Hospitals that treat heart disease need to see the coronary vessels from two directions at once, with one injection of contrast. They need a biplane cardiac X-ray system: two X-ray planes aimed at one point, a tilting patient table and a movable group of monitors. Staff must reach the patient from both sides, and quickly clear either plane away for single-plane work or resuscitation.

A specialist maker sells it through regional dealers, whose engineers install and service it with ordinary tools. Connectors and boards must be reachable without pulling cables. Generators, coolers and power cabinets stand in another room.

All powered motions must hold their position when power fails. A touch on the parts nearest the patient must stop the motion. Surfaces are wiped with disinfectant daily.

| Need | Target or limit |
|---|---|
| Volume | 120 systems a year |
| Ceiling | 2,900 mm high; 41 mm channels for M12 bolts, laid to the maker's plan |
| Supply | 400 V, three-phase |
| Image field, both planes | 25 cm diagonal |
| Frontal beam | ±105° round the body, ±40° head to foot; scan at 50°/s |
| Lateral beam | 80° round the body from horizontal, ±40° head to foot |
| Source to detector, both planes | adjustable by 300 mm, up to at least 1,150 mm |
| Clearing away | frontal plane by 1,100 mm, lateral plane by 2,600 mm |
| Table load | 250 kg patient plus 500 N for resuscitation |
| Lying surface | 880 mm or lower, rising by 250 mm |
| Table motion | tilt ±15°, 1,000 mm lengthwise, ±150 mm across |
| Metal-free top | first 1,000 mm from the head end |
| Monitors | six 19-inch, VESA 100 |
| Accessory rails | 25 × 10 mm, ISO 19054 |
| Mass in the room | 2,400 kg |
| Safety | IEC 60601-1 and 60601-2-43 |

# The design

**What loads the system**

The table sets the hardest static case. A 250 kg patient and 500 N make 2,950 N. With the top run fully toward the head, that load acts 1,500 mm ahead of the tilt pivot: 4.4 kN·m.

On the frontal stand I budget 200 kg for the arm and its sleeve, 60 kg for the tube and 30 kg for the detector. For the lateral stand I take 390 kg of turning parts and a 200 kg carriage. These masses are estimates until parts are weighed.

**Two stands that can pass each other**

Two ceiling stands would share rails and block each other's parking. Two floor stands would put tracks where staff stand. I put the frontal plane on a floor column 1,275 mm beyond the isocentre, at the patient's head, and hang the lateral plane from the ceiling. The lateral tube and detector pass either side of the column, so that plane can travel 3,000 mm. The column swivels ±90°, which moves the frontal plane 1,275 mm sideways.

**The floor limits the frontal arm**

The isocentre is 1,065 mm up. A C-arc that stays in every roller through ±45° would reach past the bottom of its circle. At its 1,100 mm outer radius it would strike the floor by 35 mm. So the arc spans only 102°, and a bent box arm carries the tube inward: a G shape. The arc leaves some rollers near its limits. Seven pairs keep at least four engaged, and tapered lead-ins let the others re-enter.

The tube's belly follows a 1,000 mm radius and clears the floor by about 35 mm. The arc's end corner clears it by only 13 mm at the worst combined angle.

**Two arcs for the lateral plane**

On a single C-arc, turning 90° would bring the tube or detector up to its own holder. I separate the motions. A 125° outer arc runs through the ceiling carriage. A second arc turns under it on a hub aimed at the isocentre, and carries the tube and detector.

Both running arcs share one extruded 6063-T6 section, 220 × 120 mm. The outer one weighs 9,100 mm² × 3.25 m × 2,700 kg/m³ = 80 kg; in steel it would be about 230 kg. Spring-steel tracks take the roller contact that would dent aluminium.

As the outer arc turns, the weight moves toward one ceiling rail and can unload the other. The wheels therefore run in grooves that also hold them down.

**One swivel set, used three times**

Floor swivel, frontal rotation and lateral angulation share a 240 mm crossed-roller ring, an 80-tooth wheel and a 20-tooth pinion, module 3. The wheel and ring are hollow, so cables can use the centre of the floor swivel.

| Axis | Drive gives | Demand |
|---|---|---|
| Floor swivel | 458 N·m, 12°/s | 290 × 1.275² × 0.21 rad/s² = 99 N·m to start in 1 s |
| Frontal rotation | 866 N·m, 55°/s | tube 60 kg at 0.85 m = 500 N·m, partly balanced |
| Frontal angulation | 1,070 N·m, 18°/s | holds 290 kg centred up to 0.37 m off axis |
| Lateral rotation | 3,230 N·m, 8°/s | holds 390 kg centred up to 0.84 m off axis |
| Lateral angulation | 458 N·m, 8°/s | tube and detector sides oppose each other |
| Detector slides | 680 N, 60 mm/s | 30 kg = 294 N |
| Lateral travel | 541 N, 120 mm/s | 590 kg × 0.12 m/s² = 71 N, plus rolling drag |

A 33 kg steel block on the detector side offsets part of the tube's moment. Where the centres of the parts on both arc drives lie, and what imbalance is left for the lateral angulation, must still be worked out against the drives' limits. Rotation at rated torque puts 866 / 0.12 = 7.2 kN on the teeth. With a form factor of 0.32, root stress is about 250 MPa, so wheel and pinion are hardened 42CrMo4.

The column is welded S355 plate. Taking the whole 290 kg at the isocentre gives 4.2 kN·m. The two 12 mm sides, 125 mm deep at the neck, see about 67 MPa without help from the head or back plates, against a yield of 355 MPa.

**A table that reaches without metal in the beam**

The bought carbon-fibre top projects 1,168 mm beyond the first metal. There a 250 kg patient bends it by about 170 kg × 9.81 × 0.56 m = 930 N·m, and resuscitation adds 500 N × 0.7 m = 350 N·m: 1.4 times as much in all. An 18 mm top is rated for the patient alone. I have it made 30 mm thick, which sets the same skins 1.7 times as far apart, so they carry 1.7 times the moment. The beam meets only more foam.

Two aluminium box beams carry the top. They are 50 mm deep, because they must pass 4 mm above the cross plate. With the top right out, bending at the head-side guide blocks is 2,950 × 1.645 = 4.85 kN·m, or about 63 MPa counting only the boxes; their 6061-T6 yields at 240 MPa or more.

A tilt pivot at the pedestal's middle, with the actuator 200 mm behind it, would need 2,950 × 1.7 / 0.2 = 25 kN before the table's own weight. Moving the pivot to the head end doubles the lever to 400 mm and cuts this to 11 kN. The 25 kN actuator still has a 377 mm lever at its worst angle, giving 9.4 kN·m.

The lift screw gives 10.4 kN. Lifting the patient, 500 N and the table's whole estimated 370 kg needs 6.6 kN. Lift blocks 140 mm apart see about 2,950 × 1.705 / 0.14 / 2 = 18 kN each from the patient, so I use size 35 roller guides rated 105 kN at rest.

At 17° tilt, a laden top of 355 kg and the extra 500 N pull 1,160 N downhill. The lengthwise screw gives 1,440 N, and four rail brakes hold 4,800 N. Hand floating is allowed only when level.

**Monitors over either side**

A bridge, trolley and swivel place the monitors by hand, and friction brakes hold them. A 3 kN actuator lifts roughly 120 kg through 320 mm. It has a safety nut, and screws in the post's slots catch the frame if the actuator lets go.

**Making 120 a year**

Plates are laser-cut, welded where needed, then milled at ring and rail seats, so weld distortion does not set the alignment. Arcs are rolled soft and aged afterwards. The frontal arc's track seats are milled. The longer outer arc has its tracks set on a radius gauge while the adhesive cures, and eccentric rollers take up the remaining error.

Large covers are vacuum-formed 3 mm ABS with draft; their volume does not justify large injection tools. Five hose elbows and four grips per system make 600 and 480 a year, enough for small moulds. The single hollow slide cap is sintered in PA12, without tooling.

Tubes, detectors, collimators, gearmotors, guides, actuators and monitors are bought. The curved racks are bought too, but made to these radii.

**Cables that must not be cut**

High-voltage cables and oil lines run unbroken to each tube. The frontal set rises through the swivel's 100 mm bore; the lateral set hangs from festoon runners. Loose 70 mm hoses allow the arms to turn, and a spring balancer takes up the lateral loop. Detector leads roll in cable chains.

**Building and servicing**

The floor plate and column go in first, then hub, sleeve and G-arm. The hub, its block and both sleeve cheeks are reamed together and must stay a set. Ceiling rails follow, and the carriage rolls in from the foot end. Monitors and table come last. A hatch behind the column opens onto its connector and board while the looms stay in place. The table's covers are in one piece and can't come off, so with the table right down a hatch in the shell's head end opens onto a smaller one in the plinth, and that one onto the connector and board. Both are screwed down on gaskets against disinfectant. Leads run through the carriage's head-end cover, so its connector and board both lie behind the foot-end cover, which comes off alone.

**Check against the brief**

One change called for below, touch strips on the frontal tube's cover, is not yet in the model that follows; it holds up the release.

- **Volume:** processes suit 120 a year; not costed.
- **Ceiling and supply:** ceiling met; rails fit the 2,900 mm height and M12 channels. The supply isn't shown: the cabinets in the other room must be specified for 400 V, three-phase.
- **Image field:** met, 25 cm in both planes.
- **Frontal beam:** met one axis at a time, with the lateral plane parked: ±120°, ±45° and 55°/s. Steep angles with the table low and run out over the tube are to be tested, and so is whether a touch near the floor still stops the arm in time at the 50°/s scan.
- **Lateral beam:** met one axis at a time, with the frontal plane aside: 90°, and ±45° with the beam horizontal and the detector right out. The free angles with both planes in place are to be tested.
- **Source to detector:** met, 970–1,335 mm frontal and 875–1,300 mm lateral.
- **Clearing away:** distances met, 1,275 and 3,000 mm, the lateral one once both planes are turned square. At full speed the ways take 7.5 and 25 s, besides that turning. Whether this is quick enough for resuscitation must be asked of the buyer; if not, the travel must be made faster. With the lateral plane parked, both sides of the table are free. Swinging the frontal plane out while the lateral one stays at work is to be tested.
- **Table load:** met by the sums above, with a 30 mm top ordered for 2,950 N at full reach. What its thicker foam absorbs of the beam is to be measured, and the complete table is to be tested under that load times the safety factor that IEC 60601-1 sets.
- **Lying surface:** met with the lateral plane parked, 804–1,084 mm including the mattress.
- **Table motion:** met, ±17° with both stands parked and the table raised, 1,200 mm, and ±180 mm with the lateral plane parked.
- **Metal-free top:** met, 1,168 mm in the top itself. With the top run fully toward the foot, the pedestal's steel lies under it from 966 mm.
- **Monitors and accessory rails:** met, six on VESA 100, and 25 × 10 mm rails.
- **Mass:** estimated 2,100 kg; to be weighed.
- **Service access:** met, through hatches at the column and the table, and behind the carriage's foot-end cover. Hexagon keys and spanners fit the screws and nuts; how dealers lift the 200 kg carriage to its rails is to be worked out.
- **Power failure, touch stop and cleaning:** to be tested. Brakes apply without power, and collision sensors lie under the detector covers and collimator hoods.
- **IEC safety:** missed near the floor, where a foot can be crushed; the rest is to be tested.

The main weakness is table sag: about 25 mm under the patient at full reach, an estimate to be tested. Deeper beams would need a taller float. The 13 mm floor gap demands a level floor and a clear sweep. A foot can be crushed there or under the tube, so the tube's cover needs touch strips that stop the stand. Near the floor the controller lets the arm only creep while a joystick is held, or scan after a slow trial run with everyone clear. The arc's end can carry no strip, as it runs into the sleeve with 2 mm to spare on each side; the strips' thickness, and the speed from which the arm can still stop in time, must be worked out. The stands, table and monitors can also reach one another; the controller and sensors must keep the powered axes apart.

design.py (build123d, millimetres) builds the pieces and their assembly, and ends with product, the parts list, where each made piece names the folder of its shop programs. Part 1 of 7:

FILE: design.py
"""Biplane cardiac X-ray system: floor stand with G-arm, ceiling stand with double C-arc, tilting table, monitor suspension."""

import functools
from contextlib import contextmanager
from dataclasses import dataclass, replace
from math import acos, asin, atan2, cos, degrees, hypot, pi, radians, sin, sqrt, tan

from build123d import *


# ======================================================================================================================
# Sizes. The origin lies on the floor under the isocentre; +x runs to the table's foot.
# ======================================================================================================================

ISO, CEILING = 1065, 2900
WALL, PAINT = 3, 0.04  # all formed covers

FRONTAL_ROTATION, FRONTAL_ANGULATION, FRONTAL_FACE = -20, -22, 315
LATERAL_ROTATION, LATERAL_ANGULATION, LATERAL_FACE = 18, -30, 315
MONITOR_TURN = -17
SWIVEL, ROTATION, ANGULATION, ARC_ROTATION = 90, 120, 45, (0, 90)  # ranges; a single figure holds each way
FRONTAL_REACH, LATERAL_REACH = (100, 465), (110, 535)  # the detectors' faces from the isocentre, right in and right out

# Swivel set, shared by the stand's swivel, its rotation and the lateral angulation: z = 0 on the plate that carries the ring
RING_BORE, RING_RACE, RING_D, RING_H, RING_STEP = 115, 178, 240, 30, 2
RING_INNER_PCD, RING_OUTER_PCD, RING_BOLTS = 139, 217, 12
SWIVEL_PLATE, SWIVEL_HOLE, RING_SEAT = 15, 172, 3  # the plate under the ring, and the depth of the ring's recess in it
FIT = 0.04  # play of a pilot in its bore
MODULE, WHEEL_TEETH, PINION_TEETH, BACKLASH = 3, 80, 20, 0.15
GEAR_BACK, GEAR_FRONT = -48, -18
WHEEL_BORE, WHEEL_BOSS, WHEEL_PILOT = 100, 165, 5
GEAR_CENTRES = MODULE * (WHEEL_TEETH + PINION_TEETH) / 2
SPACER_D, SPACER_L, SPACER_Y, MOTOR_PLATE = 26, 41, 70, 12
SPIGOT_BORE, SPIGOT_L, SPIGOT_SEAT = 18, 4, 4.5
MOTOR_FACE = -SWIVEL_PLATE - SPACER_L - MOTOR_PLATE
WHEEL_STOP_D, WHEEL_STOP_L, WHEEL_STOP_PCD, WHEEL_STOP_STUD = 28, 18, 186, (16, 24)
STOP_NOSE_W, STOP_NOSE_TIP, OVERTRAVEL = 40, 80, 3  # the motor plate's nose, its tip from the ring's axis, and the degrees past a range at which a stop meets it

# Gearmotors: one flange and one shaft for both frames
MOTOR_PATTERN, MOTOR_PILOT, SHAFT_D, SHAFT_L, KEY_W, KEY_TO = 64, 60, 32, 50, 10, 19
SHAFT_SUNK = 1  # the shaft's back end, under the gearbox's back
PINION_BORE = SHAFT_D - 0.03
SMALL_FRAME = (80, 80, 60, 170)  # gearbox across and thick, motor across and long
LARGE_FRAME = (100, 90, 80, 205)
RACK_W, RACK_H, RACK_PINION_D, ARC_PINION_D, RACK_GAP = 20, 14, 100, 110, 0.2
RACK_FOOT_W, RACK_FOOT, RACK_SCREW_Y = 48, 4, 17  # a rack is screwed down by its foot, beside the teeth

# Arc profile, shared by the G-arm and the outer arc; depths count from the arc's back
ARC_W, ARC_DEPTH, ARC_EDGE = 220, 120, 5
GROOVE_AT, GROOVE_DEEP, WIRE_D, WIRE_PROUD, SEAT_STOCK = 38, 22, 10, 2, 1.5
CHANNEL_W, SIDE_TRACK, SIDE_TRACK_AT = 70, 10, (4, 16)
RAMP, RAMP_L = 2, 24  # lead-in at the ends of the G-arm's tracks
TRACK_END = 0.05  # degrees by which a track ends short of its arc, for shrinkage in the cold
BOND = 0.05  # the adhesive under a wire
LANE_Y, LANE_W, LANE_STEP = 65, 20, 13  # a lane each side for the stop dogs; on a tie, sensor and stop stand a step before and behind its middle
ARC_HOLLOW = (160, 24, 108)  # width, from, to
ROLLER_D, ROLLER_W, ROLLER_PLAY, STUD_D = 35, 18, 0.2, 16
SIDE_ROLLER_D, SIDE_ROLLER_W = 22, 12
CHEEK, CHEEK_GAP = 15, 2
CHEEK_IN = ARC_W / 2 + CHEEK_GAP
CHEEK_OUT = CHEEK_IN + CHEEK
TIE_W, TIE_H, TIE_GAP, TIE_SHIM = 50, 25, 3, 1
WIRE_AT = ROLLER_D / 2 + ROLLER_PLAY + WIRE_D / 2
WIRE_Y = ARC_W / 2 - GROOVE_DEEP / 2
SIDE_ROLLER_Y = CHANNEL_W / 2 - SIDE_ROLLER_D / 2 - ROLLER_PLAY
ARC_END = 20

# Profile guides: rail width and height, block width and length, height over all, tapped pattern
GUIDE_15 = (15, 12.5, 34, 40, 24, 26)
GUIDE_25 = (23, 22, 48, 84, 36, 35)
ROLLER_35 = (34, 30, 70, 124, 48, 50)
RAIL_SEAT, RAIL_SEAT_PLAY = 2, 0.4  # a milled groove; the rail lies against one of its flanks
ROLLER_25, BRAKE_25 = ((*GUIDE_25[:3], length, *GUIDE_25[4:]) for length in (98, 100))
LIFT_PITCH, GUIDE_PITCH = 40, 60  # where the load is light only every second hole takes a screw; the capped ones are left out
BUFFER_D, BUFFER_H, STOP_PIN_D, STOP_PIN_L = 20, 15, 14, 25

# Detector slide: z along the beam, x from the base toward the carriage
SLIDE_W, SLIDE_BASE, SLIDE_SLOT, SLIDE_GAUGE, SLIDE_BLOCKS = 170, 12, 44, 104, 90
SLIDE_FIRST = 90  # the blocks' middle with the detector right in
SLIDE_MOTOR = (480, 585)
SPINDLE_X, SPINDLE_D, SPINDLE_FROM, NUT_AHEAD, NUT_L = 2, 12, 20, 50, 36
CARRIAGE, SLIDE_SHEET = 15, 3
RIB, RIB_H, RIB_Y = 12, 70, 76  # the lateral slide lies level, and ribs stiffen its base and its carriage
SLIDE_TOP = GUIDE_15[4] + CARRIAGE

# Detector: z = 0 on its face
PANEL, PANEL_FROM, PANEL_TO, PANEL_PATTERN = 215, 22, 115, 120
WINDOW, WINDOW_R, GRID = 184, 12, 204
BACK_PLATE, BACK_LAP = 20, 10
FRONTAL_BOX, FRONTAL_BOX_R, FRONTAL_NOSE = 284, 24, 12
LATERAL_BOX, LATERAL_BOX_R, LATERAL_FLARE = 270, 20, 80

# Tube head: z = 0 on the deck, toward the isocentre; the arm meets it at -x
HEAD_L, HEAD_W, HEAD_DEEP, HEAD_BELLY, HEAD_R, HEAD_FACET = 590, 250, 225, 1000, 14, 20
HEAD_PLATE, DECK, SADDLE, SADDLE_X = 20, 15, 15, 57
HOOD_L, HOOD_H, HOOD_SHOULDER, HOOD_TOP, HOOD_R, HOOD_WINDOW = 370, 268, 180, (215, 170), 10, 110
TUBE_D, TUBE_L, TUBE_Z, TUBE_PORT = 150, 470, -100, 90  # the focus lies on the anode's rim, 30 from the tube's axis toward the isocentre
BEAM_WINDOW_D, BEAM_WINDOW = 126, 1
SIDE_PANEL, NECK_PANEL, TUB_PANEL = (-95, 150, 6, 180), (-292, -200, 6, 160), 1.5  # from x, to x, from and to under the deck; thickness
COLLIMATOR, NOSE = (200, 180, 160), (140, 130)
DRAFT = 1.5

# Hose elbows, and the interface board
HOSE_D, ELBOW_D, ELBOW_X, ELBOW_OFF = 70, 86, (-105, 70), 52
ELBOW_WALL, ELBOW_DRAFT, ELBOW_SEAT, ELBOW_BOLTS, ELBOW_PORT, ELBOW_ROOT_R = 3.5, 0.6, 14, 76, 44, 1.5
BOARD, BOARD_HOLES, BOARD_POST = (140, 90, 2), (130, 80), 8
SUPPLY_TERMINAL, SENSOR_TERMINAL, JOYSTICK_TERMINAL, CONTROL_TERMINAL = (-53, -38), (39, 38), (54, 38), (20, 38)
STOP_TERMINALS = [(-48, 38), (-30, 38)]
BRAKE_TERMINALS = [(-24 + 18 * k, -38) for k in range(5)]

# Floor column
COLUMN_X, FLOOR_PLATE, FLOOR_PLATE_D, ANCHOR_PCD = -1275, 20, 600, 500
SKIRT_D, SKIRT_FROM, SKIRT_TO, SKIRT_R = 670, 5, 85, 15
FOOT_Z = FLOOR_PLATE + RING_H
FOOT_TOP = FOOT_Z + SWIVEL_PLATE
NECK_X, NECK_R, NECK_LOW, COLUMN_SIDE = -1415, 128, 720, 12
YOKE, YOKE_W, YOKE_LOW = 8, 90, 1020
COLUMN_FRAME = [(-1530, FOOT_TOP), (-1130, FOOT_TOP), (-1160, 200), (-1290, 520), (-1405, 860), (-1405, YOKE_LOW), (-1530, YOKE_LOW)]
COLUMN_BACK, COLUMN_HEAD_R, COLUMN_FOOT_W, COLUMN_LOW, COLUMN_DRAFT = -1625, 151, 564, 87, 1
COLUMN_FRONT = [(-985, COLUMN_LOW), (-1215, 500), (-1355, 1000)]  # the hollow front, on the middle plane
COLUMN_CROWN_X, COLUMN_REAR_R, COLUMN_FRONT_R = -1800, 80, 35
SEAM_LOW, SEAM_SLOPE, SEAM_GAP = -1225, 13.5, 2
COLUMN_TOE = -1010  # a flat that the cover lies on while it is trimmed
HATCH, HATCH_R, HATCH_GAP = (224, 200, 610), 15, 1  # width, from z, to z
WING = 12
REAR_WING, FRONT_WING = (-1480, 250, 830), (-1272, 350, 420)  # x, from z, to z
HUB_D, HUB_TO, HUB_NECK = 200, -1200, 15
TRIM_D, TRIM_L = 290, 115

# Sleeve and G-arm; angles count from the detector's side of the beam, the rotation axis lies at 90
G_BACK, G_FROM, G_TO = 1100, 14, 116
SLEEVE_IN, SLEEVE_OUT, SLEEVE_FROM, SLEEVE_TO, SLEEVE_SHEET = 1036, 1202, 38, 108, 2
SLEEVE_STATIONS, SLEEVE_PINION, SLEEVE_COVER_Y = (42, 60, 81, 102), 65, 146
SLEEVE_ROLLERS = (42, 51, 60, 68, 81, 92, 102)  # four pairs or more carry the arm at every angle
HUB_BLOCK, HUB_BLOCK_H, HUB_BLOCK_PCD = 50, 200, 140
ARM_W, ARM_DEPTH, ARM_WALL, ARM_CORNER, ARM_DROP = 160, 100, 8, 12, 52
ARM_FIRST_R, ARM_TURNS = 350, (32, 32)
FRONTAL_DECK = 800  # the focus lies 870 from the isocentre, and 970 to 1335 from the detector
FRONTAL_SLIDE_X, FRONTAL_SLIDE_Z, FRONTAL_SLIDE_L = -160, 465, 595
GUSSET, GUSSET_TO, BELLY_R = 12, 38, 80
GUSSET_BELLY = [(-590, 640), (-450, 495), (-172, 480)]
SHROUD_W, SHROUD, SHROUD_TOP = 100, 25, 940
FRONTAL_COVER_W, FRONTAL_COVER_H, FRONTAL_COVER_R = 210, 70, 25  # the carriage's cover, which slides in the housing
FRONTAL_HOUSING_BACK, FRONTAL_HOUSING_H, FRONTAL_HOUSING_TOP, FINGER_GAP = -6, 105, 935, 25
WEIGHT, WEIGHT_AT = (170, 170), (-330, 650)
LINER_W, LINER_FROM, LINER_TO = 130, 39, 110
GRIP_L, GRIP_W, GRIP_H = 230, 50, 30

# Ceiling rails; their grooves look toward each other
RAIL_H, RAIL_GROOVE_Z, RAIL_WALL, RAIL_PITCH = 85, 2850, 8, 675
STAND_RAIL_W, STAND_RAIL_X, STAND_RAIL_Y = 80, (-3380, 1400), (-580, 370)
MONITOR_RAIL_W, MONITOR_RAIL_L, MONITOR_RAIL_X, MONITOR_RAIL_Y = 110, 3330, -3700, (-910, 885)
WHEEL_D, WHEEL_W, WHEEL_GROOVE, WHEEL_PLAY, WHEEL_LIFT, RAIL_TRACK = 47, 20, 24, 0.1, 0.6, 2
TRAVEL = (-3000, 0)
FESTOON_X, FESTOON_Y, FESTOON_TRACK, RUNNERS = (-3700, -180), -2100, 40, (-360, -1450, -2540)  # the feed hose's track and its runners

# Ceiling carriage: from the isocentre, x across the room toward the viewer, y along the rails
BEAM_X = (-STAND_RAIL_Y[0] - CHEEK_GAP - CHEEK / 2, -STAND_RAIL_Y[1] + CHEEK_GAP + CHEEK / 2)
BEAM_L, BEAM_LOW, BEAM_TOP, WHEEL_BASE = 634, 1640, 1820, 500
BEAM_LAP, BEAM_FINGER, LAP_PLAY = 50, 35, 0.2  # each beam is slotted over both cheeks, and welded to them down all four corners
CHEEK_ROOM = 2  # from a cheek to the rim of its formed cover
CARRIAGE_NEAR, CARRIAGE_FAR, CARRIAGE_W, CARRIAGE_LOW, CARRIAGE_TOP, CARRIAGE_R = 800, -425, 640, 1410, 1733, 14
CARRIAGE_ARCH = [(CHEEK_OUT, 1480), (285, 1580), (CARRIAGE_W / 2, 1690)]  # y, radius
CARRIAGE_STATIONS, CARRIAGE_TIES, CARRIAGE_PINION, CHEEK_LOW = (-19, -11, -3, 5), (-19, 5), -8, 1485
CARRIAGE_HEEL, DOOR = 1605, (590, 1505, 1728)
HOLDER_X, HOLDER_Z, HOLDER_D, HOLDER_L, HANGER_Y, HANGER_Z = 760, 1690, 90, 400, -465, 1505
REEL_D, REEL_W, REEL_Y, REEL_Z = 120, 60, -590, 1530

# Outer and inner arc; angles count from the hub toward the detector
OUTER_BACK, OUTER_FROM, OUTER_TO, ARC_CAP = 1550, -28, 97, 45
SADDLE_Z, SADDLE_L, SADDLE_W = 1413, 200, 212
INNER_IN, INNER_DEPTH, INNER_W, INNER_FROM, INNER_TO, INNER_SPLIT = 1280, 118, 150, -37.2, 90, 9
DRUM_R, DRUM_WALL, DRUM_SEAM, DRUM_LOW, DRUM_FLAT, DRUM_BLOCK_LOW = 208, 8, 1330, 1222, 180, 1258
LATERAL_DECK, TUBE_ARM, TUBE_ARM_WALL, ARM_JACKET, JACKET_DEEP = 695, 150, 6, 4, 110  # the focus lies 765 from the isocentre, and 875 to 1300 from the detector
HOUSING_W, HOUSING_FROM, HOUSING_TO, HOUSING_TOP, HOUSING_SEAM, HOUSING_LOW, HOUSING_R = 216, -690, -1415, 138, -60, -147, 32
LATERAL_SLIDE_Z, LATERAL_COVER_W, LATERAL_COVER_H, LATERAL_END = -42, 196, 146, 360

# Table
TOP_Z, TOP_THICK, PAD_THICK, TOP_W, TOP_X, TOP_NOSE = 862, 30, 12, 500, (-300, 2610), (300, 260)
PATIENT_X = 500  # the middle of a patient whose head lies on the nose
TABLE_LIFT, TABLE_TILT, TABLE_CROSS, TABLE_LONG = (-70, 210), 17, 180, (-600, 600)
PLINTH_X, PLINTH_W, PLINTH_LOW, PLINTH_H, PLINTH_R, PLINTH_BAY = (1290, 1950), 440, 2, 345, 60, (200, 60)
SHELL_X, SHELL_LOW, SHELL_TOP, SHELL_SLOPE, SHELL_R, SHELL_EDGE, SHELL_RIM = (1232, 2016), 130, 632, 13.5, 120, 28, 24
SHELL_W, SHELL_NOTCH, TABLE_DRAFT = 536, (150, 50), 1
PLINTH_HATCH, SHELL_HATCH = (180, 100, 318), (224, 155, 445)  # the openings' width, from z, to z; the plinth's hatch comes out through the shell's
GASKET, HATCH_LAP, HATCH_FRAME = 1.5, 14, 8
COLLAR_X, COLLAR_W, COLLAR_LOW, COLLAR_R, COLLAR_STEP, COLLAR_TONGUE = (1305, 1982), 446, 638, 90, 22, (1440, 1810)
PLEATS, PLEAT_FLANGE = 6, 20
PLEAT = 30  # deep enough to unfold with the head right down
FLARE_X, FLARE_W, FLARE_BAND, FLARE_TOP, FLARE_SLOT = (1262, 1990), 480, 756, 778, (34, 24)
PLATE, MAST_X, MAST_W, MAST_TOP, MAST_RIB_Y, LIFT_GAUGE, LIFT_BLOCKS = 20, 1488, 280, 594, 110, 200, (160, 300)
MAST_NOTCH = (100, 40, 15)  # width, depth, radius: the leads cross the mast here, under the tilted plate
LIFT_SIDE, LIFT_IN, LIFT_SIDE_X, SHELF_Z, JACK_X, JACK_TOP, JACK_D = 15, 150, (1370, 1860), 340, 1605, 555, 32
PIVOT, PIN_D, BUSH_D, LUG, LUG_R, LUG_GAP = (1400, 655), 25, 32, 47, 30, 0.6
PIN_PLAY, PIN_HEAD_D, PIN_HEAD, PIN_PCD = 0.04, 56, 5, 41
RAM_X, RAM_LOW, RAM_EYE, RAM_STROKE, RAM_CASE = 1800, 150, 70, 119, 345
LIFT_SCREW_WAY = 35  # from a guide block's middle to the ram's beam, which its screws and their key pass
CROSS_RAILS, CROSS_STOP_X, LONG_GAUGE, LONG_BLOCKS, LONG_BRAKES = (1440, 1800), 1590, 340, (1545, 1925), (1680, 1790)
FRAME_X, FRAME_FLANGE, FRAME_SKIRT, FRAME_TIE = (880, 2610), 18, (45, 20), 12
FRAME_IN, FRAME_BOX, FRAME_DEEP, FRAME_WALLS, FRAME_LEDGE = 36, 140, 50, (10, 12), (11, 3)  # each beam's box
LONG_SPINDLE_D, LONG_SPINDLE_Z, LONG_LEAD, LONG_MOTOR, LONG_NUT = 20, 808, 20, (44, 220), (1846, 42)  # motor: across and long; nut: x and long
BAR_H, BAR_T, BAR_OFF, BAR_X, FOOT_BAR = 25, 10, 16, (885, 2555), 440  # the accessory rail is 25 x 10, to ISO 19054
MODULE_DEEP, MODULE_H, MODULE_LOW, CLAMP_W, GUARD_D = 100, 60, 798, 20, 8
GUARD_HOLE_DS = (9.5, GUARD_D + 0.1)  # the upper leg is glued in a close hole; the lower, which strays in bending, is bedded in polyurethane in a wide one
GEOMETRY_MODULE, IMAGING_MODULE = (1745, 310, 5), (2030, 220, 3)  # middle, length, joysticks
HOOKS = (2195, 2220, 2335, 2450)
SCREEN_X, SCREEN, SCREEN_Z, SCREEN_TILT, STALK_LEAN = 2150, (250, 215, 35), 1002, 20, 45
FOOTSWITCH_AT, FOOTSWITCH = (930, -235), (430, 170, 62)

# Monitor suspension
BRIDGE_X, BRIDGE_Y, BRIDGE_Z, BRIDGE_GAP, BRIDGE_BEAM = 1800, (-1330, 1700), (2645, 2795), 170, 50
BRIDGE_TRAVEL, TROLLEY_Y, TROLLEY_TRAVEL, MONITOR_LIFT = (-2400, 900), 780, (-1890, 700), 160
TRUCK_L, TRUCK_BASE, TRUCK_LEG, TROLLEY_L, TROLLEY_W, TROLLEY_BASE, BRIDGE_GROOVE_Z = 460, 380, 40, 320, 260, 240, 2720
POST_W, POST_WALL, POST_LOW, FLANGE_D, SWING_STOP = 120, 8, 1750, 250, 145
SPINE_W, SPINE_WALL, SPINE_Z, SPINE_GUIDES = 150, 6, (1375, 2282), (1915, 2262)
CATCH_Z, CATCH_SLOT, CATCH_PLAY = 1950, 14, 3
BRIDGE_LEDGE, BRIDGE_LEDGE_Z = (28, 4), 2760  # carries the trolley's cable chain
CHAIN_SHELF_X, CHAIN_SHELF_W = (-750, 2750), 40  # carries the bridge's cable chain
HEAD_COVER = (330, 250, 90)
MONITOR, MONITOR_PITCH, MONITOR_ROWS, MONITOR_TILT, MONITOR_SHIFT, BEZEL = (410, 350, 70), 413, (1592, 1956), 4, 35, 26
CROSS_BEAM, CROSS_BEAM_L, UPPER_BEAM_L, STAY, BRACKET, VESA = (90, 130, 5), 1370, 1250, 10, 4, 100
GRAB_D, GRAB_W, GRAB_Z, GRAB_R, GRAB_RETURN = 25, 1360, (1355, 2128), 60, 130
LAMP_Y, LAMP_Z, LAMP_POST = 125, 2450, 50
LAMP_ARM, LAMP_ARM_Z = 80, 2760  # behind the beam, it holds the post out of the way of the monitors' flange and head cover
COIL_R, COIL_TURNS = 55, 1.5  # the monitors' cable, coiled round the hoist's rod

# ======================================================================================================================
# Drawing aids
# ======================================================================================================================

X, Y, Z = Vector(1, 0, 0), Vector(0, 1, 0), Vector(0, 0, 1)
LOW = (Align.CENTER, Align.CENTER, Align.MIN)
SIDES = (1, -1)

LIGHT, GREY, DARK, BLACK = "#d0d0cc paint", "#8e8f90 paint", "#626365 paint", "#222222 plastic"
YELLOW, ORANGE, WHITE, STEEL = "#ecc680 paint", "#e2a458 paint", "#e8e8e6 plastic", "stainless steel"
S235, S355, C45, CRMO, INOX = "mild steel S235", "structural steel S355", "steel C45", "alloy steel 42CrMo4", "stainless steel 304"
BAR, PROFILE, SHEET = "aluminium 6061-T6", "aluminium 6063-T6", "aluminium 5052-H32"

PITCH = {3: 0.5, 4: 0.7, 5: 0.8, 6: 1, 8: 1.25, 10: 1.5, 12: 1.75, 16: 2}
CLEARANCE = {3: 3.4, 4: 4.5, 5: 5.5, 6: 6.6, 8: 9, 10: 11, 12: 13.5}
CAP_HEAD = {3: 5.5, 4: 7, 5: 8.5, 6: 10, 8: 13, 10: 16, 12: 18}
BUTTON_HEAD = {4: 7.6, 5: 9.5, 6: 10.5, 8: 14, 10: 17.5}
CAP, BUTTON, FLAT = "ISO4762", "ISO7380", "ISO10642"

PIECES, HOLES, BLANKS, DRAWING = {}, {}, {}, []


def piece(**facts):
    """Enters a piece under its function's name, and keeps its drilled holes and its shape before drilling."""

    def enter(make):
        name = make.__name__.removeprefix("make_").replace("_", " ").capitalize()

        @functools.cache
        @functools.wraps(make)
        def build():
            DRAWING.append(name)
            HOLES[name] = []
            part = make()
            BLANKS.setdefault(DRAWING.pop(), part)
            return part

        build.name, build.facts = name, facts
        return build

    return enter


def made(material, finish):
    return piece(material=material, finish=finish)


def bought(name, grams, finish=STEEL, **more):
    return piece(bought=name, grams=grams, finish=finish, **more)


def spot(point, out):
    return Location(Plane(point, z_dir=out))


def z_of(place):
    return Plane(place).z_dir


@dataclass(frozen=True)
class Screws:
    """Like screws: each spot is where a head bears, its z toward the head; grip is the way from there to the thread."""

    d: int
    length: float
    grip: float
    spots: tuple
    head: str = CAP
    sunk: float = 0
    hole: float = 0  # a wider clearance hole, for a long row

    def at(self, *places):
        return replace(self, spots=tuple(place * s for place in places for s in self.spots))

    def both_sides(self):
        flip = lambda v: Vector(v.X, -v.Y, v.Z)
        return replace(self, spots=self.spots + tuple(spot(flip(s.position), flip(z_of(s))) for s in self.spots))


def screws(d, length, grip, out, points, head=CAP, sunk=0, hole=0):
    return Screws(d, length, grip, tuple(spot(point, out) for point in points), head, sunk, hole)


def cover_screws(faces, length=12, grip=WALL, d=5):
    """Button screws square to a cover's outside, each given by its point and the normal there."""
    return Screws(d, length, grip, tuple(spot(point, out) for point, out in faces), BUTTON)


def metal_along(part, place, start, end):
    """The stretches of the part on a hole's axis that reach between two depths."""
    axis = Axis(place.position, -z_of(place))
    depths = sorted({round((hit - axis.position).dot(axis.direction), 3) for hit, _ in part.find_intersection_points(axis)})
    return [(a, b) for a, b in zip(depths[::2], depths[1::2]) if min(b, end) - max(a, start) > 0.3]


def before_milling(p):
    """Keeps the piece's shape as it comes to the mill."""
    BLANKS.setdefault(DRAWING[-1], p.part)


def cut_holes(p, holes):
    """Each hole is its spot, its half section as (radius, depth), and what the drilling jig is told."""
    if not holes:
        return
    BLANKS.setdefault(DRAWING[-1], p.part)
    tools = []
    for place, section, facts in holes:
        rim = [(0, 0, -section[0][1]), *((r, 0, -z) for r, z in section)] + [(0, 0, -section[-1][1])] * bool(section[-1][0])
        tools.append(place * Solid.revolve(Face(Wire.make_polygon(rim)), 360, Axis.Z))
        HOLES[DRAWING[-1]].append(dict(facts, at=(place * Pos(0, 0, -facts["entry"])).position, along=-z_of(place)))
    add(tools, mode=Mode.SUBTRACT)


def drill(p, d, spots, depth, ream=False):
    """Plain holes through all that lies within depth under each spot."""
    holes, over = [], 2 + d / 8
    for place in spots:
        if runs := metal_along(p.part, place, 0, depth):
            a, b = runs[0][0], runs[-1][1]
            holes.append((place, [(d / 2, a - over), (d / 2, b + over)], dict(d=d, entry=a, depth=b - a, through=True, ream=ream)))
    cut_holes(p, holes)


def dowel_holes(p, d, spots, depth):
    """Blind reamed holes, as deep as the drill's point goes."""
    cut_holes(p, [(place, [(d / 2, -1), (d / 2, depth), (0, depth)], dict(d=d, entry=0, depth=depth - 0.3 * (d - 0.2), through=False, ream=True)) for place in spots])


def clear(p, *patterns):
    """Clearance holes, counterbored or countersunk as the screws need."""
    holes = []
    for s in patterns:
        for place in s.spots:
            if runs := metal_along(p.part, place, -s.sunk, s.grip):
                a, b, r = runs[0][0], runs[-1][1], (s.hole or CLEARANCE[s.d]) / 2
                mouth, sink = [(r, a - 1)], 2.24 * s.d if s.head == FLAT and a < 0.3 else 0
                if sink:
                    mouth = [(sink / 2, a - 1), (sink / 2, a), (r, a + sink / 2 - r)]
                elif s.sunk and a < 0:
                    well = CAP_HEAD[s.d] / 2 + ((s.hole - s.d) / 2 if s.hole else 0.5)
                    mouth = [(well, a - 1), (well, 0), (r, 0)]
                holes.append((place, [*mouth, (r, b + 1)], dict(d=2 * r, entry=a, depth=b - a, through=True, countersink=sink)))
    cut_holes(p, holes)


def tap(p, *patterns):
    """Tapped holes: through where the wall is thin, else blind with the drill's point."""
    holes = []
    for s in patterns:
        for place in s.spots:
            if runs := metal_along(p.part, place, s.grip - 0.2, s.length):
                (a, b), pitch = runs[0], PITCH[s.d]
                core, thread = (s.d - pitch) / 2, s.length + 2 * pitch
                floor = thread + 2.5 * pitch
                if through := b < floor + 0.6 * core + 1.5:
                    section, thread, floor = [(s.d / 2, a - 1), (s.d / 2, b + 1)], b, b
                else:
                    section = [(s.d / 2, a - 1), (s.d / 2, thread), (core, thread), (core, floor), (0, floor + core / tan(radians(59)))]
                holes.append((place, section, dict(d=2 * core, entry=a, depth=floor - a, through=through, tap=s.d, tap_depth=thread - a)))
    cut_holes(p, holes)


def outline(plane, points, radius=0):
    """A closed outline; a third number in a point rounds that corner."""
    with BuildSketch() as s:
        Polygon(*[point[:2] for point in points], align=None)
        for point in points:
            if r := point[2] if len(point) > 2 else radius:
                fillet(s.vertices().sort_by_distance((*point[:2], 0))[0], r)
    face = s.sketch.face()
    return plane * (face if face.normal_at().Z > 0 else -face)


def rectangle(plane, u0, u1, v0, v1, radius=0):
    return outline(plane, [(u0, v0), (u1, v0), (u1, v1), (u0, v1)], radius)


def disc(plane, d):
    return Face(Wire.make_circle(d / 2, plane))


def mirrored(half):
    """A symmetric outline from its right half."""
    return [*half, *((-u, *rest) for u, *rest in half[::-1] if u)]


def flat(z):
    return Plane.XY.offset(z)


def side(y):
    """The x-z plane at y; it looks, and extrudes, toward -y."""
    return Plane.XZ.offset(-y)


def across(x):
    return Plane.YZ.offset(x)


def block(x0, x1, y0, y1, z0, z1, mode=Mode.ADD):
    with Locations(((x0 + x1) / 2, (y0 + y1) / 2, (z0 + z1) / 2)):
        Box(abs(x1 - x0), abs(y1 - y0), abs(z1 - z0), mode=mode)


def rod(d, point, way, length, mode=Mode.ADD):
    with Locations(spot(point, way)):
        Cylinder(d / 2, length, align=LOW, mode=mode)


def turned(section):
    revolve(outline(Plane.XZ, section), Axis.Z)


def sleeve_section(bore, d, length, edge=0.5):
    r, R = bore / 2, d / 2
    return [(r, 0), (R - edge, 0), (R, edge), (R, length - edge), (R - edge, length), (r, length)]


def on_circle(d, count, z=0, start=0):
    return [(d / 2 * cos(radians(start + 360 * k / count)), d / 2 * sin(radians(start + 360 * k / count)), z) for k in range(count)]


def corners(w, h, z=0):
    return [(a * w / 2, b * h / 2, z) for a in SIDES for b in SIDES]


def polar(r, angle):
    """x and z of a point on an arc; the angle counts from +z toward -x."""
    return -r * sin(radians(angle)), r * cos(radians(angle))


def station(angle, r=0, y=0):
    """A place on an arc: z points outward, x along it."""
    return Rot(0, -angle, 0) * Pos(0, y, r)


def sector(plane, r0, r1, a0, a1, margin=0, radius=0):
    """Part of a ring; margin grows it all round."""
    r0, r1 = r0 - margin, r1 + margin
    ends = [[polar(r, a + way * degrees(asin(margin / r))) for a, way in ((a0, -1), ((a0 + a1) / 2, 0), (a1, 1))] for r in (r0, r1)]
    with BuildSketch() as s:
        with BuildLine():
            ThreePointArc(*ends[0])
            ThreePointArc(*ends[1])
            Line(ends[0][0], ends[1][0])
            Line(ends[0][2], ends[1][2])
        make_face()
        if radius:
            fillet(s.vertices(), radius)
    face = s.sketch.face()
    return plane * (face if face.normal_at().Z > 0 else -face)


def radial_plane(angle, r):
    """For an arc's section: u runs outward from the radius r, v across the arc."""
    return Plane(station(angle, r) * Location(Plane(origin=(0, 0, 0), x_dir=Z, z_dir=-X)))


def swept(section, a0, a1):
    revolve(section, Axis((0, 0, 0), -Y), a1 - a0)


def box_section(plane, w, h, wall, radius):
    return rectangle(plane, -w / 2, w / 2, -h / 2, h / 2, radius) - rectangle(plane, wall - w / 2, w / 2 - wall, wall - h / 2, h / 2 - wall, radius - wall)


def u_section(plane, w, h, wall, radius):
    """A bent channel that stands on its legs at v = 0; radius is the inner one."""
    return outline(plane, mirrored([(w / 2 - wall, h - wall, radius), (w / 2 - wall, 0), (w / 2, 0), (w / 2, h, radius + wall)]))


def bent_rod(plane, points, radius, d, wall=None):
    with BuildLine(plane) as path:
        FilletPolyline(*points, radius=radius)
    start, towards = (plane.from_local_coords(point) for point in points[:2])
    with BuildSketch(Plane(start, z_dir=towards - start)) as section:
        Circle(d / 2)
        if wall:
            Circle(d / 2 - wall, mode=Mode.SUBTRACT)
    sweep(section.sketch, path.line)


def shell(form, *keep):
    """A formed cover: its outer form less its inner one, trimmed to a box."""
    add(form(0))
    add(form(WALL), mode=Mode.SUBTRACT)
    block(*keep, mode=Mode.INTERSECT)


def tapered(section, way, depth, draft):
    """A section raised along way, its walls leaning in by the draft."""
    prism = Solid.extrude(section, way * depth)
    return prism.draft([f for f in prism.faces() if abs(f.normal_at().dot(way)) < 0.01], Plane(section.center(), z_dir=way), draft)


def dish(section, way, depth, draft, radius):
    """A drafted form with a rounded crown."""
    with BuildPart() as p:
        add(tapered(section, way, depth, draft))
        fillet(p.faces().sort_by(Axis((0, 0, 0), way))[-1].edges(), radius)
    return p.part


def drafted(way, pull, angle=DRAFT):
    """The normal of a wall that looks along way and has draft along pull."""
    return way * cos(radians(angle)) + pull * sin(radians(angle))


def slope(angle):
    return tan(radians(angle))


def gear_section(plane, teeth):
    pitch_r, pressure = MODULE * teeth / 2, radians(20)
    base, tip, root = pitch_r * cos(pressure), pitch_r + MODULE, pitch_r - 1.25 * MODULE
    involute = lambda r: tan(a := acos(min(base / r, 1))) - a
    half = lambda r: (pi * MODULE / 2 - BACKLASH) / (2 * pitch_r) + involute(pitch_r) - involute(r)
    start = max(base, root)
    with BuildSketch() as s:
        with BuildLine() as line:
            edges = []
            for k in range(teeth):
                at = lambda r, a: Vector(r * cos(2 * pi * k / teeth + a), r * sin(2 * pi * k / teeth + a))
                for way in SIDES:
                    edges.append(Edge.make_three_point_arc(*(at(r, way * half(r)) for r in (start, (2 * start + tip) / 3 + MODULE / 6, tip))))
                    if start > root:
                        edges.append(Edge.make_line(at(root, way * half(root)), at(start, way * half(start))))
                edges.append(Edge.make_three_point_arc(at(tip, -half(tip)), at(tip, 0), at(tip, half(tip))))
                edges.append(Edge.make_three_point_arc(at(root, half(root)), at(root, pi / teeth), at(root, 2 * pi / teeth - half(root))))
            add(edges)
        make_face()
        fillet([v for v in s.vertices() if Vector(v).length < root + 0.01], 0.45 * MODULE)
    return plane * s.sketch.face()


def stud(d, pitch, start, end):
    return [{"male": True, "d": d, "pitch": pitch, "from": [0, 0, start], "to": [0, 0, end]}]


# ======================================================================================================================
# Standard parts
# ======================================================================================================================


@functools.cache
def standard_screw(head, d, length):
    r, tip = d / 2, min(0.12 * d, 0.6)
    top = {CAP: [(r, 0), (CAP_HEAD[d] / 2, 0), (CAP_HEAD[d] / 2, 0.9 * d), (CAP_HEAD[d] / 2 - 0.08 * d, d), (0, d)],
           BUTTON: [(r, 0), (rim := BUTTON_HEAD.get(d, 0) / 2, 0), (rim, 0.08 * d), (0.85 * rim, 0.27 * d), (0.45 * d, 0.55 * d), (0, 0.55 * d)],
           FLAT: [(r, -0.62 * d), (1.12 * d, 0), (0, 0)]}[head]

    def make():
        with BuildPart() as p:
            turned([(0, -length), (r - tip, -length), (r, tip - length), *top])
            with BuildSketch(flat(top[-1][1])):
                RegularPolygon((0.4 if head == CAP else 0.3) * d, 6, major_radius=False)
            extrude(amount=-0.4 * d, mode=Mode.SUBTRACT)
        return p.part

    make.__name__ = f"make_{dict(ISO4762='cap', ISO7380='button', ISO10642='countersunk')[head]}_screw"
    build = piece(bought=f"{head} M{d}x{length}")(make)
    build.name += f" M{d}x{length}"
    return build


DOWEL_D, DOWEL_L, DOWEL_IN = 16, 40, 25


@piece(bought=f"ISO2338 {DOWEL_D}x{DOWEL_L}")
def make_dowel():
    with BuildPart() as p:
        rod(DOWEL_D, (0, 0, 0), Z, DOWEL_L)
        chamfer(p.edges().filter_by(GeomType.CIRCLE), DOWEL_D / 10)
    return p.part


@piece(bought="ISO4035 M16x1.5")
def make_roller_nut():
    with BuildPart() as p:
        with BuildSketch():
            RegularPolygon(12, 6, major_radius=False)
            Circle(STUD_D / 2, mode=Mode.SUBTRACT)
        extrude(amount=8)
    return p.part


@bought("eccentric cam follower 35 x 18, sets 0.5 each way, sealed, stud M16x1.5", 165, threads=stud(STUD_D, 1.5, -CHEEK, -CHEEK - 11))
def make_track_roller():
    """z = 0 on the cheek's inner face."""
    start = CHEEK_IN - WIRE_Y - ROLLER_W / 2
    with BuildPart() as p:
        turned([(0, -CHEEK - 11), (STUD_D / 2 - 1, -CHEEK - 11), (STUD_D / 2, -CHEEK - 10), (STUD_D / 2, 0), (13, 0), (13, start), (ROLLER_D / 2, start, 1), (ROLLER_D / 2, start + ROLLER_W, 1), (0, start + ROLLER_W)])
    return p.part


SIDE_ROLLER_STUD = screws(10, 20, 0, Z, [(0, 0, 0)])


@bought("cam follower 22 x 12 on an eccentric sleeve, sets 0.3 each way, sealed, stud M10", 45, threads=stud(10, 1.5, 0, -20))
def make_side_roller():
    with BuildPart() as p:
        turned([*shank(10, 20), (8, 0), (8, TIE_GAP + 1), (SIDE_ROLLER_D / 2, TIE_GAP + 1, 1), (SIDE_ROLLER_D / 2, TIE_GAP + 1 + SIDE_ROLLER_W, 1), (0, TIE_GAP + 1 + SIDE_ROLLER_W)])
    return p.part


def shank(d, length):
    """A stud's half section, from its tip to its shoulder."""
    return [(0, -length), (d / 2 - 0.6, -length), (d / 2, 0.6 - length), (d / 2, 0)]


def small_studs(out, points):
    return screws(6, 8, 0, out, points)


def buffer_studs(out, points):
    return screws(8, 8, 0, out, points)


def pin_studs(out, points):
    return screws(10, 10, 0, out, points)


def large_studs(out, points):
    return screws(12, 15, 0, out, points)


@bought("rubber-faced stop buffer 20 x 15, stud M8", 16, BLACK, threads=stud(8, 1.25, 0, -8))
def make_buffer():
    with BuildPart() as p:
        turned([*shank(8, 8), (BUFFER_D / 2, 0), (BUFFER_D / 2, BUFFER_H, 1), (0, BUFFER_H)])
    return p.part


def stop_pin(length, d=STOP_PIN_D, thread=(10, 10), socket=6):
    with BuildPart() as p:
        turned([*shank(*thread), (d / 2, 0), (d / 2, length, 1), (0, length)])
        with BuildSketch(flat(length)):
            RegularPolygon(socket / 2, 6, major_radius=False)
        extrude(amount=1 - socket, mode=Mode.SUBTRACT)
    return p.part


@bought("hardened stop pin 14 x 25, stud M10", 35, threads=stud(10, 1.5, 0, -10))
def make_stop_pin():
    return stop_pin(STOP_PIN_L)


@bought("hardened stop pin 14 x 14, stud M10", 22, threads=stud(10, 1.5, 0, -10))
def make_stop_dog():
    return stop_pin(RACK_H)


@bought("inductive limit sensor M12, 6 mm range, 24 V, PNP, with plug", 30, threads=stud(12, 1.75, 0, -TIE_H))
def make_limit_sensor():
    with BuildPart() as p:
        turned([*shank(12, TIE_H), (9, 0), (9, 4), (5, 4), (5, 12), (0, 12)])
    return p.part


@bought("earth stud M6 with toothed washer, ring lug and nut", 12, "brass", threads=stud(6, 1, 0, -8))
def make_earth_stud():
    with BuildPart() as p:
        turned([*shank(6, 8), (6, 0), (6, 4), (5, 4), (5, 9), (3, 9), (3, 12), (0, 12)])
    return p.part


ANCHOR_EYE = 12


@bought("swivelling anchor post for a cable chain, stud M6", 12, BLACK, threads=stud(6, 1, 0, -8))
def make_chain_anchor():
    with BuildPart() as p:
        turned([*shank(6, 8), (8, 0), (8, 20, 1), (0, 20)])
        rod(9, (-10, 0, ANCHOR_EYE), X, 20, Mode.SUBTRACT)
    return p.part


def cover_post(length):
    with BuildPart() as p:
        with BuildSketch():
            RegularPolygon(5, 6, major_radius=False)
        extrude(amount=length)
        rod(6, (0, 0, 0), -Z, 10)
        tap(p, screws(6, 14, 0, Z, [(0, 0, length)]))
    return p.part


# ======================================================================================================================
# Swivel set, gearmotors and racks
# ======================================================================================================================

RING_SCREWS = screws(8, 30, 19, Z, on_circle(RING_OUTER_PCD, RING_BOLTS, 19, 30), sunk=9)
WHEEL_SCREWS = screws(8, 90, RING_H - GEAR_BACK, -Z, on_circle(RING_INNER_PCD, RING_BOLTS, GEAR_BACK))
SPACER_SCREWS = screws(12, 70, MOTOR_PLATE + SPACER_L, -Z, [(GEAR_CENTRES, s * SPACER_Y, MOTOR_FACE) for s in SIDES])
MOTOR_AT = Pos(GEAR_CENTRES, 0, MOTOR_FACE)
SLEWING_RING = "crossed-roller slewing ring 115 x 240 x 30, sealed"
RACK_SET = "rack and pinion set, module 2, hardened"


def motor_screws(plate):
    return screws(8, 30 if plate > MOTOR_PLATE else 25, plate, Z, corners(MOTOR_PATTERN, MOTOR_PATTERN, plate), BUTTON)


def motor_back_screws(frame):
    return screws(8, 30, CHEEK, -Z, corners(MOTOR_PATTERN, MOTOR_PATTERN, -frame[1] - CHEEK))


def wheel_stops(swing):
    """The pair of stops on the gear wheel's back for an axis that swings so far each way."""
    angle = swing + OVERTRAVEL + degrees(asin((STOP_NOSE_W + WHEEL_STOP_D) / WHEEL_STOP_PCD))
    return screws(*WHEEL_STOP_STUD, 0, -Z, [(WHEEL_STOP_PCD / 2, 0, GEAR_BACK)]).at(*(Rot(0, 0, s * angle) for s in SIDES))


@bought(f"rubber-faced stop pin {WHEEL_STOP_D} x {WHEEL_STOP_L}, hardened core and stud M16", 95, BLACK, threads=stud(WHEEL_STOP_STUD[0], PITCH[WHEEL_STOP_STUD[0]], 0, -WHEEL_STOP_STUD[1]))
def make_wheel_stop():
    return stop_pin(WHEEL_STOP_L, WHEEL_STOP_D, WHEEL_STOP_STUD, 10)


def race(play):
    """The crossed rollers' V."""
    return [(RING_RACE / 2 + play + out, RING_H / 2 + up) for out, up in ((0, -5), (5, 0), (0, 5))]


@bought(SLEWING_RING, 4200)
def make_outer_ring():
    with BuildPart() as p:
        turned([*sleeve_section(RING_RACE + 0.1, RING_D, RING_H - RING_STEP), *race(0.05)[::-1]])
        clear(p, RING_SCREWS)
    return p.part


@bought(SLEWING_RING, 2800)
def make_inner_ring():
    with BuildPart() as p:
        plain = [(r, z + RING_STEP) for r, z in sleeve_section(RING_BORE, RING_RACE, RING_H - RING_STEP)]
        turned([*plain[:3], *race(0), *plain[3:]])
        clear(p, WHEEL_SCREWS)
    return p.part


def hold_down(p, place, points):
    """Holes for the screws that hold a plate on the mill"""
    drill(p, CLEARANCE[6], [place * Pos(x, y, 5) for x, y, *_ in points], 35)
    for hole in HOLES[DRAWING[-1]][-len(points):]:
        hole["holds"] = True


def ring_seat(p, place, holds, drive=True):
    """A plate's recess for its ring and the seats of the drive's posts, milled after welding: they set the gears' centres."""
    before_milling(p)
    rod(RING_D + FIT, place.position, z_of(place), RING_SEAT, Mode.SUBTRACT)
    hold_down(p, place, holds)
    for s in SPACER_SCREWS.at(place).spots * drive:
        rod(SPIGOT_BORE, (s * Pos(0, 0, -SPACER_SCREWS.grip)).position, z_of(place), SPIGOT_SEAT, Mode.SUBTRACT)
    tap(p, RING_SCREWS.at(place), *[SPACER_SCREWS.at(place)] * drive)


WHEEL_SECTION = [(WHEEL_BORE / 2, GEAR_BACK), (MODULE * (WHEEL_TEETH + 2) / 2, GEAR_BACK), (MODULE * (WHEEL_TEETH + 2) / 2, GEAR_FRONT), (WHEEL_BOSS / 2, GEAR_FRONT, 0.5), (WHEEL_BOSS / 2, RING_STEP),
                 ((RING_BORE - FIT) / 2, RING_STEP), ((RING_BORE - FIT) / 2, RING_STEP + WHEEL_PILOT - 1), (RING_BORE / 2 - 1, RING_STEP + WHEEL_PILOT), (WHEEL_BORE / 2, RING_STEP + WHEEL_PILOT)]
PINION_SECTION = [(SHAFT_D / 2, 0), (MODULE * (PINION_TEETH + 2) / 2, 0), (MODULE * (PINION_TEETH + 2) / 2, GEAR_FRONT - GEAR_BACK), (SHAFT_D / 2, GEAR_FRONT - GEAR_BACK)]
SPACER_SECTION = sleeve_section(CLEARANCE[12], SPACER_D, SPACER_L)
POST_END = [(CLEARANCE[12] / 2, -SPIGOT_L), ((SPIGOT_BORE - FIT) / 2 - 0.5, -SPIGOT_L), ((SPIGOT_BORE - FIT) / 2, 0.5 - SPIGOT_L), ((SPIGOT_BORE - FIT) / 2, 0), (SPACER_D / 2, 0)]
DRIVE_POST_SECTION = [*POST_END, *((r, SPACER_L - z) for r, z in POST_END[::-1])]


@made(CRMO, "blackened steel")
def make_gear_wheel():
    """Serves three axes: each takes its own pair of the tapped holes for its stops."""
    with BuildPart() as p:
        turned(WHEEL_SECTION)
        block(-RING_D, RING_D, -RING_D, RING_D, GEAR_BACK, GEAR_FRONT, Mode.SUBTRACT)
        extrude(gear_section(flat(GEAR_BACK), WHEEL_TEETH), GEAR_FRONT - GEAR_BACK, Z)
        Cylinder(WHEEL_BORE / 2, RING_D, mode=Mode.SUBTRACT)
        clear(p, WHEEL_SCREWS)
        tap(p, *(wheel_stops(swing) for swing in (SWIVEL, ROTATION, ANGULATION)))
    return p.part


def keyed_bore(length):
    rod(PINION_BORE, (0, 0, 0), Z, length, Mode.SUBTRACT)
    block(0, KEY_TO + 0.3, -KEY_W / 2, KEY_W / 2, 0, length, Mode.SUBTRACT)


@made(CRMO, "blackened steel")
def make_pinion():
    """Pressed onto a 32 shaft, with a keyway to DIN 6885."""
    with BuildPart() as p:
        extrude(gear_section(Plane.XY, PINION_TEETH), GEAR_FRONT - GEAR_BACK, Z)
        keyed_bore(GEAR_FRONT - GEAR_BACK)
    return p.part


@made(BAR, "aluminium")
def make_spacer():
    with BuildPart() as p:
        turned(SPACER_SECTION)
    return p.part


@made(C45, "blackened steel")
def make_drive_post():
    """Its spigots locate the motor plate, and take the tooth force."""
    with BuildPart() as p:
        turned(DRIVE_POST_SECTION)
    return p.part


@made(S355, GREY)
def make_motor_plate():
    """Its nose reaches in behind the gear wheel, between the wheel's two stops."""
    box, half, tip = SMALL_FRAME[0] / 2, STOP_NOSE_W / 2, STOP_NOSE_TIP - GEAR_CENTRES
    rim = mirrored([(18, -SPACER_Y - 19), (box + 2, -box - 4), (box + 2, box + 4), (18, SPACER_Y + 19)])
    nose = [(-box - 2, half, 6), (tip, half, 2), (tip, -half, 2), (-box - 2, -half, 6)]
    with BuildPart() as p:
        extrude(outline(Plane.XY, [*rim[:6], *nose, *rim[6:]], 8), MOTOR_PLATE)
        rod(MOTOR_PILOT - 2, (0, 0, 0), Z, MOTOR_PLATE, Mode.SUBTRACT)
        before_milling(p)
        rod(MOTOR_PILOT + FIT, (0, 0, 0), Z, MOTOR_PLATE, Mode.SUBTRACT)
        for s in SIDES:
            rod(SPIGOT_BORE, (0, s * SPACER_Y, MOTOR_PLATE), -Z, SPIGOT_SEAT, Mode.SUBTRACT)
        clear(p, motor_screws(MOTOR_PLATE), SPACER_SCREWS.at(MOTOR_AT.inverse()))
    return p.part


def gearmotor(use, name, frame, grams):
    """A right-angle gearbox with its servo motor, brake and encoder toward -x, and its keyed shaft along +z.

    The shaft runs through the box: its back end stands on the anvil while the pinion is pressed on, and the bearings take no force.
    """
    box, thick, motor, length = frame

    def case():
        with BuildPart() as p:
            extrude(rectangle(Plane.XY, -box / 2, box / 2, -box / 2, box / 2, 5), -thick)
            rod(MOTOR_PILOT, (0, 0, 0), Z, 3)
            rod(SHAFT_D + 0.1, (0, 0, 3), -Z, thick + 3, Mode.SUBTRACT)
            extrude(rectangle(across(-box / 2), -motor / 2, motor / 2, -(thick + motor) / 2, (motor - thick) / 2, 9), -0.6 * length)
            rod(motor - 4, (-box / 2, 0, -thick / 2), -X, length - 28)
            rod(motor - 16, (-box / 2, 0, -thick / 2), -X, length - 8)
            rod(20, (-box / 2, 0, -thick / 2), -X, length)
            tap(p, motor_screws(MOTOR_PLATE - 2), motor_back_screws(frame))
        return p.part

    def shaft():
        with BuildPart() as p:
            turned([(0, SHAFT_SUNK - thick), (SHAFT_D / 2, SHAFT_SUNK - thick), (SHAFT_D / 2, SHAFT_L - 1), (SHAFT_D / 2 - 1, SHAFT_L), (0, SHAFT_L)])
            block(0, KEY_TO, -KEY_W / 2, KEY_W / 2, 10, SHAFT_L - 2)
        return p.part

    case.__name__, shaft.__name__ = f"make_{use}_gearmotor", f"make_{use}_motor_shaft"
    name = f"servo gearmotor {name}, 3000 rpm, with 24 V spring brake and absolute encoder"
    return bought(name, grams, BLACK)(case), bought(name, 300)(shaft)


def motor_plug(frame):
    return Vector(-frame[0] / 2 - frame[3], 0, -frame[1] / 2)


SWIVEL_MOTOR = gearmotor("swivel", "200 W, 300:1", SMALL_FRAME, 4500)
ROTATION_MOTOR = gearmotor("rotation", "1000 W, 80:1", LARGE_FRAME, 9500)
ANGULATION_MOTOR = gearmotor("angulation", "400 W, 45:1", SMALL_FRAME, 4800)
TRAVEL_MOTOR = gearmotor("travel", "200 W, 50:1", SMALL_FRAME, 4200)
ARC_MOTOR = gearmotor("arc", "600 W, 75:1", LARGE_FRAME, 8500)


def rack_pinion(d):
    with BuildPart() as p:
        rod(d, (0, 0, 0), Z, RACK_W)
        keyed_bore(RACK_W)
    return p.part

@bought(RACK_SET, 1100, "blackened steel")
def make_rack_pinion():
    return rack_pinion(RACK_PINION_D)


@bought(RACK_SET, 1350, "blackened steel")
def make_arc_pinion():
    """Large enough to hold its gearbox 5 clear of the arc."""
    return rack_pinion(ARC_PINION_D)


# ======================================================================================================================
# Arcs and their rollers
# ======================================================================================================================


def arc_section(plane, stock=0):
    """stock is what the wires' seats have on them until the bent arc is milled."""
    w, flank, pocket = ARC_W / 2, WIRE_AT - WIRE_D / 2 + WIRE_PROUD, WIRE_AT + WIRE_D / 2 + BOND - stock
    seat, channel, foot, (top, low) = WIRE_D / 2 + 0.2, CHANNEL_W / 2, RACK_FOOT_W / 2 + 0.2, SIDE_TRACK_AT
    lip = [(w, flank), (WIRE_Y + seat, flank), (WIRE_Y + seat, pocket), (WIRE_Y - seat, pocket), (WIRE_Y - seat, flank), (w - GROOVE_DEEP, flank)]
    floor = [(foot, -RACK_H - RACK_FOOT), (foot, -RACK_H), (channel - 0.2, -RACK_H), (channel - 0.2, -low), (channel + SIDE_TRACK, -low), (channel + SIDE_TRACK, 0.2 - top), (channel + 2, 0.2 - top), (channel + 2, 0)]
    lane = [(LANE_Y - LANE_W / 2, 0), (LANE_Y - LANE_W / 2, -RACK_H), (LANE_Y + LANE_W / 2, -RACK_H), (LANE_Y + LANE_W / 2, 0)]
    half = [*floor, *lane, (w - ARC_EDGE, 0), (w, -ARC_EDGE), *((v, u - GROOVE_AT) for v, u in lip), *((v, -u - GROOVE_AT) for v, u in lip[::-1]),
            (w, 2 * ARC_EDGE - ARC_DEPTH), (w - 2 * ARC_EDGE, -ARC_DEPTH)]
    wide, start, end = ARC_HOLLOW
    hollow = [(foot + 2, -start - RACK_FOOT, 0), (foot + 8, -start, 0), (wide / 2, -start, 10), (wide / 2, -end, 10)]
    return outline(plane, [(u, v) for v, u in mirrored(half)]) - outline(plane, [(u, v, r) for v, u, r in mirrored(hollow)])


def wire_radius(back, way):
    return back - GROOVE_AT + way * WIRE_AT


def track_ends(r, a0, a1):
    """A track's two ends at this radius; x points out of each."""
    return station(a0 + TRACK_END, r), station(a1 - TRACK_END, r) * Rot(0, 0, 180)


def wire_ramp(back, way):
    """x and z of a lead-in at one of the track's ends, from beyond that end to just past where it runs out."""
    a, b = Vector(0, way * RAMP), Vector(-RAMP_L, -RAMP_L**2 / (2 * wire_radius(back, way)))
    return [tuple(a + (b - a) * t)[:2] for t in (-0.3, 1.2)]


def track_wire(back, way, a0, a1, ramps=False):
    """Square, so that a roller bears on a line."""
    with BuildPart() as p:
        with BuildSketch(radial_plane(a0 + TRACK_END, wire_radius(back, way))) as s:
            Rectangle(WIRE_D, WIRE_D)
        swept(s.sketch, a0 + TRACK_END, a1 - TRACK_END)
        before_milling(p)
        start, end = wire_ramp(back, way)
        for place in track_ends(wire_radius(back, way) - way * WIRE_D / 2, a0, a1) * ramps:
            extrude(place * outline(Plane.XZ, [start, end, (end[0], -way * WIRE_D), (start[0], -way * WIRE_D)]), WIRE_D, both=True, mode=Mode.SUBTRACT)
    return p.part


def side_track(back, a0, a1, ramps=False):
    """Lines the channel's wall for the side rollers, caught between a lip and a groove. Its face looks toward -y"""
    half = SIDE_TRACK / 2
    with BuildPart() as p:
        swept(rectangle(radial_plane(a0 + TRACK_END, back), -SIDE_TRACK_AT[1], -SIDE_TRACK_AT[0], -half, half), a0 + TRACK_END, a1 - TRACK_END)
        before_milling(p)
        for place, way in zip(track_ends(back, a0, a1) * ramps, SIDES):
            wedge = [(RAMP_L, 2 * RAMP - half), (-2 * RAMP_L, -RAMP - half), (RAMP_L, -RAMP - half)]
            extrude(place * outline(Plane.XY, [(x, way * y) for x, y in wedge]), 2 * RACK_H, both=True, mode=Mode.SUBTRACT)
    return p.part


def arc_dog(back, lane, tie, turned_by):
    """Stands just short of its tie's sensor when the arc has turned to that end of its range."""
    return pin_studs(Z, [(0, lane * LANE_Y, back - RACK_H)]).at(station(tie - turned_by - lane * degrees(2 * LANE_STEP / back)))


def rack_screws(back, a0, a1, count):
    return screws(5, 12, RACK_FOOT, Z, [(0, s * RACK_SCREW_Y, back - RACK_H) for s in SIDES], FLAT).at(*(station(a0 + 2 + (a1 - a0 - 4) * k / (count - 1)) for k in range(count)))


def curved_rack(back, a0, a1, pattern):
    half = [(RACK_FOOT_W / 2, -RACK_H - RACK_FOOT), (RACK_FOOT_W / 2, -RACK_H), (RACK_W / 2, -RACK_H), (RACK_W / 2, 0)]
    with BuildPart() as p:
        swept(outline(radial_plane(a0, back), [(u, v) for v, u in mirrored(half)]), a0, a1)
        clear(p, pattern)
    return p.part


def end_screws(thick, length):
    """Into an arc's inner lips, at a station on its back; the plate lies toward +x."""
    return screws(10, length, thick, X, [(thick, s * (ARC_W + ARC_HOLLOW[0]) / 4, -u) for s in SIDES for u in (ARC_DEPTH - 42, ARC_DEPTH - 18)])


TIE_SCREWS = screws(10, 35, CHEEK, Y, [(s * 13, CHEEK_OUT, TIE_GAP + TIE_H / 2) for s in SIDES]).both_sides()
SIDE_ROLLERS = SIDE_ROLLER_STUD.at(*(spot((0, s * SIDE_ROLLER_Y, TIE_GAP), -Z) for s in SIDES))
LANE_STOPS = {s: pin_studs(-Z, [(-s * LANE_STEP, s * LANE_Y, TIE_GAP)]) for s in SIDES}
LANE_SENSORS = {s: screws(12, TIE_H, 0, Z, [(s * LANE_STEP, s * LANE_Y, TIE_GAP + TIE_H)]) for s in SIDES}


@made(S235, DARK)
def make_cheek_tie():
    """Holds two cheeks apart over an arc's back, and carries two side rollers, the limit sensors and the stops"""
    with BuildPart() as p:
        block(-TIE_W / 2, TIE_W / 2, TIE_SHIM - CHEEK_IN, CHEEK_IN, TIE_GAP, TIE_GAP + TIE_H)
        tap(p, TIE_SCREWS, SIDE_ROLLERS, *LANE_STOPS.values(), *LANE_SENSORS.values())
    return p.part


@bought("laminated shim 50 x 25 x 1, peeled to fit", 8)
def make_tie_shim():
    """Takes up what the cheeks' distance strays"""
    with BuildPart() as p:
        block(-TIE_W / 2, TIE_W / 2, -CHEEK_IN, TIE_SHIM - CHEEK_IN, TIE_GAP, TIE_GAP + TIE_H)
        drill(p, CLEARANCE[10], TIE_SCREWS.spots, CHEEK + TIE_SHIM)
    return p.part


def roller_spots(back, angles, way=1):
    return [station(a, back - GROOVE_AT) * spot((0, way * CHEEK_IN, 0), -Y * way) for a in angles]


def rack_motor_at(back, angle, frame, turn, pinion=RACK_PINION_D):
    """A gearmotor with its back on the cheek at +y, and its pinion on the arc's rack."""
    return station(angle, back + RACK_GAP + pinion / 2, CHEEK_IN - frame[1]) * Rot(90, 0, 0) * Rot(0, 0, turn)
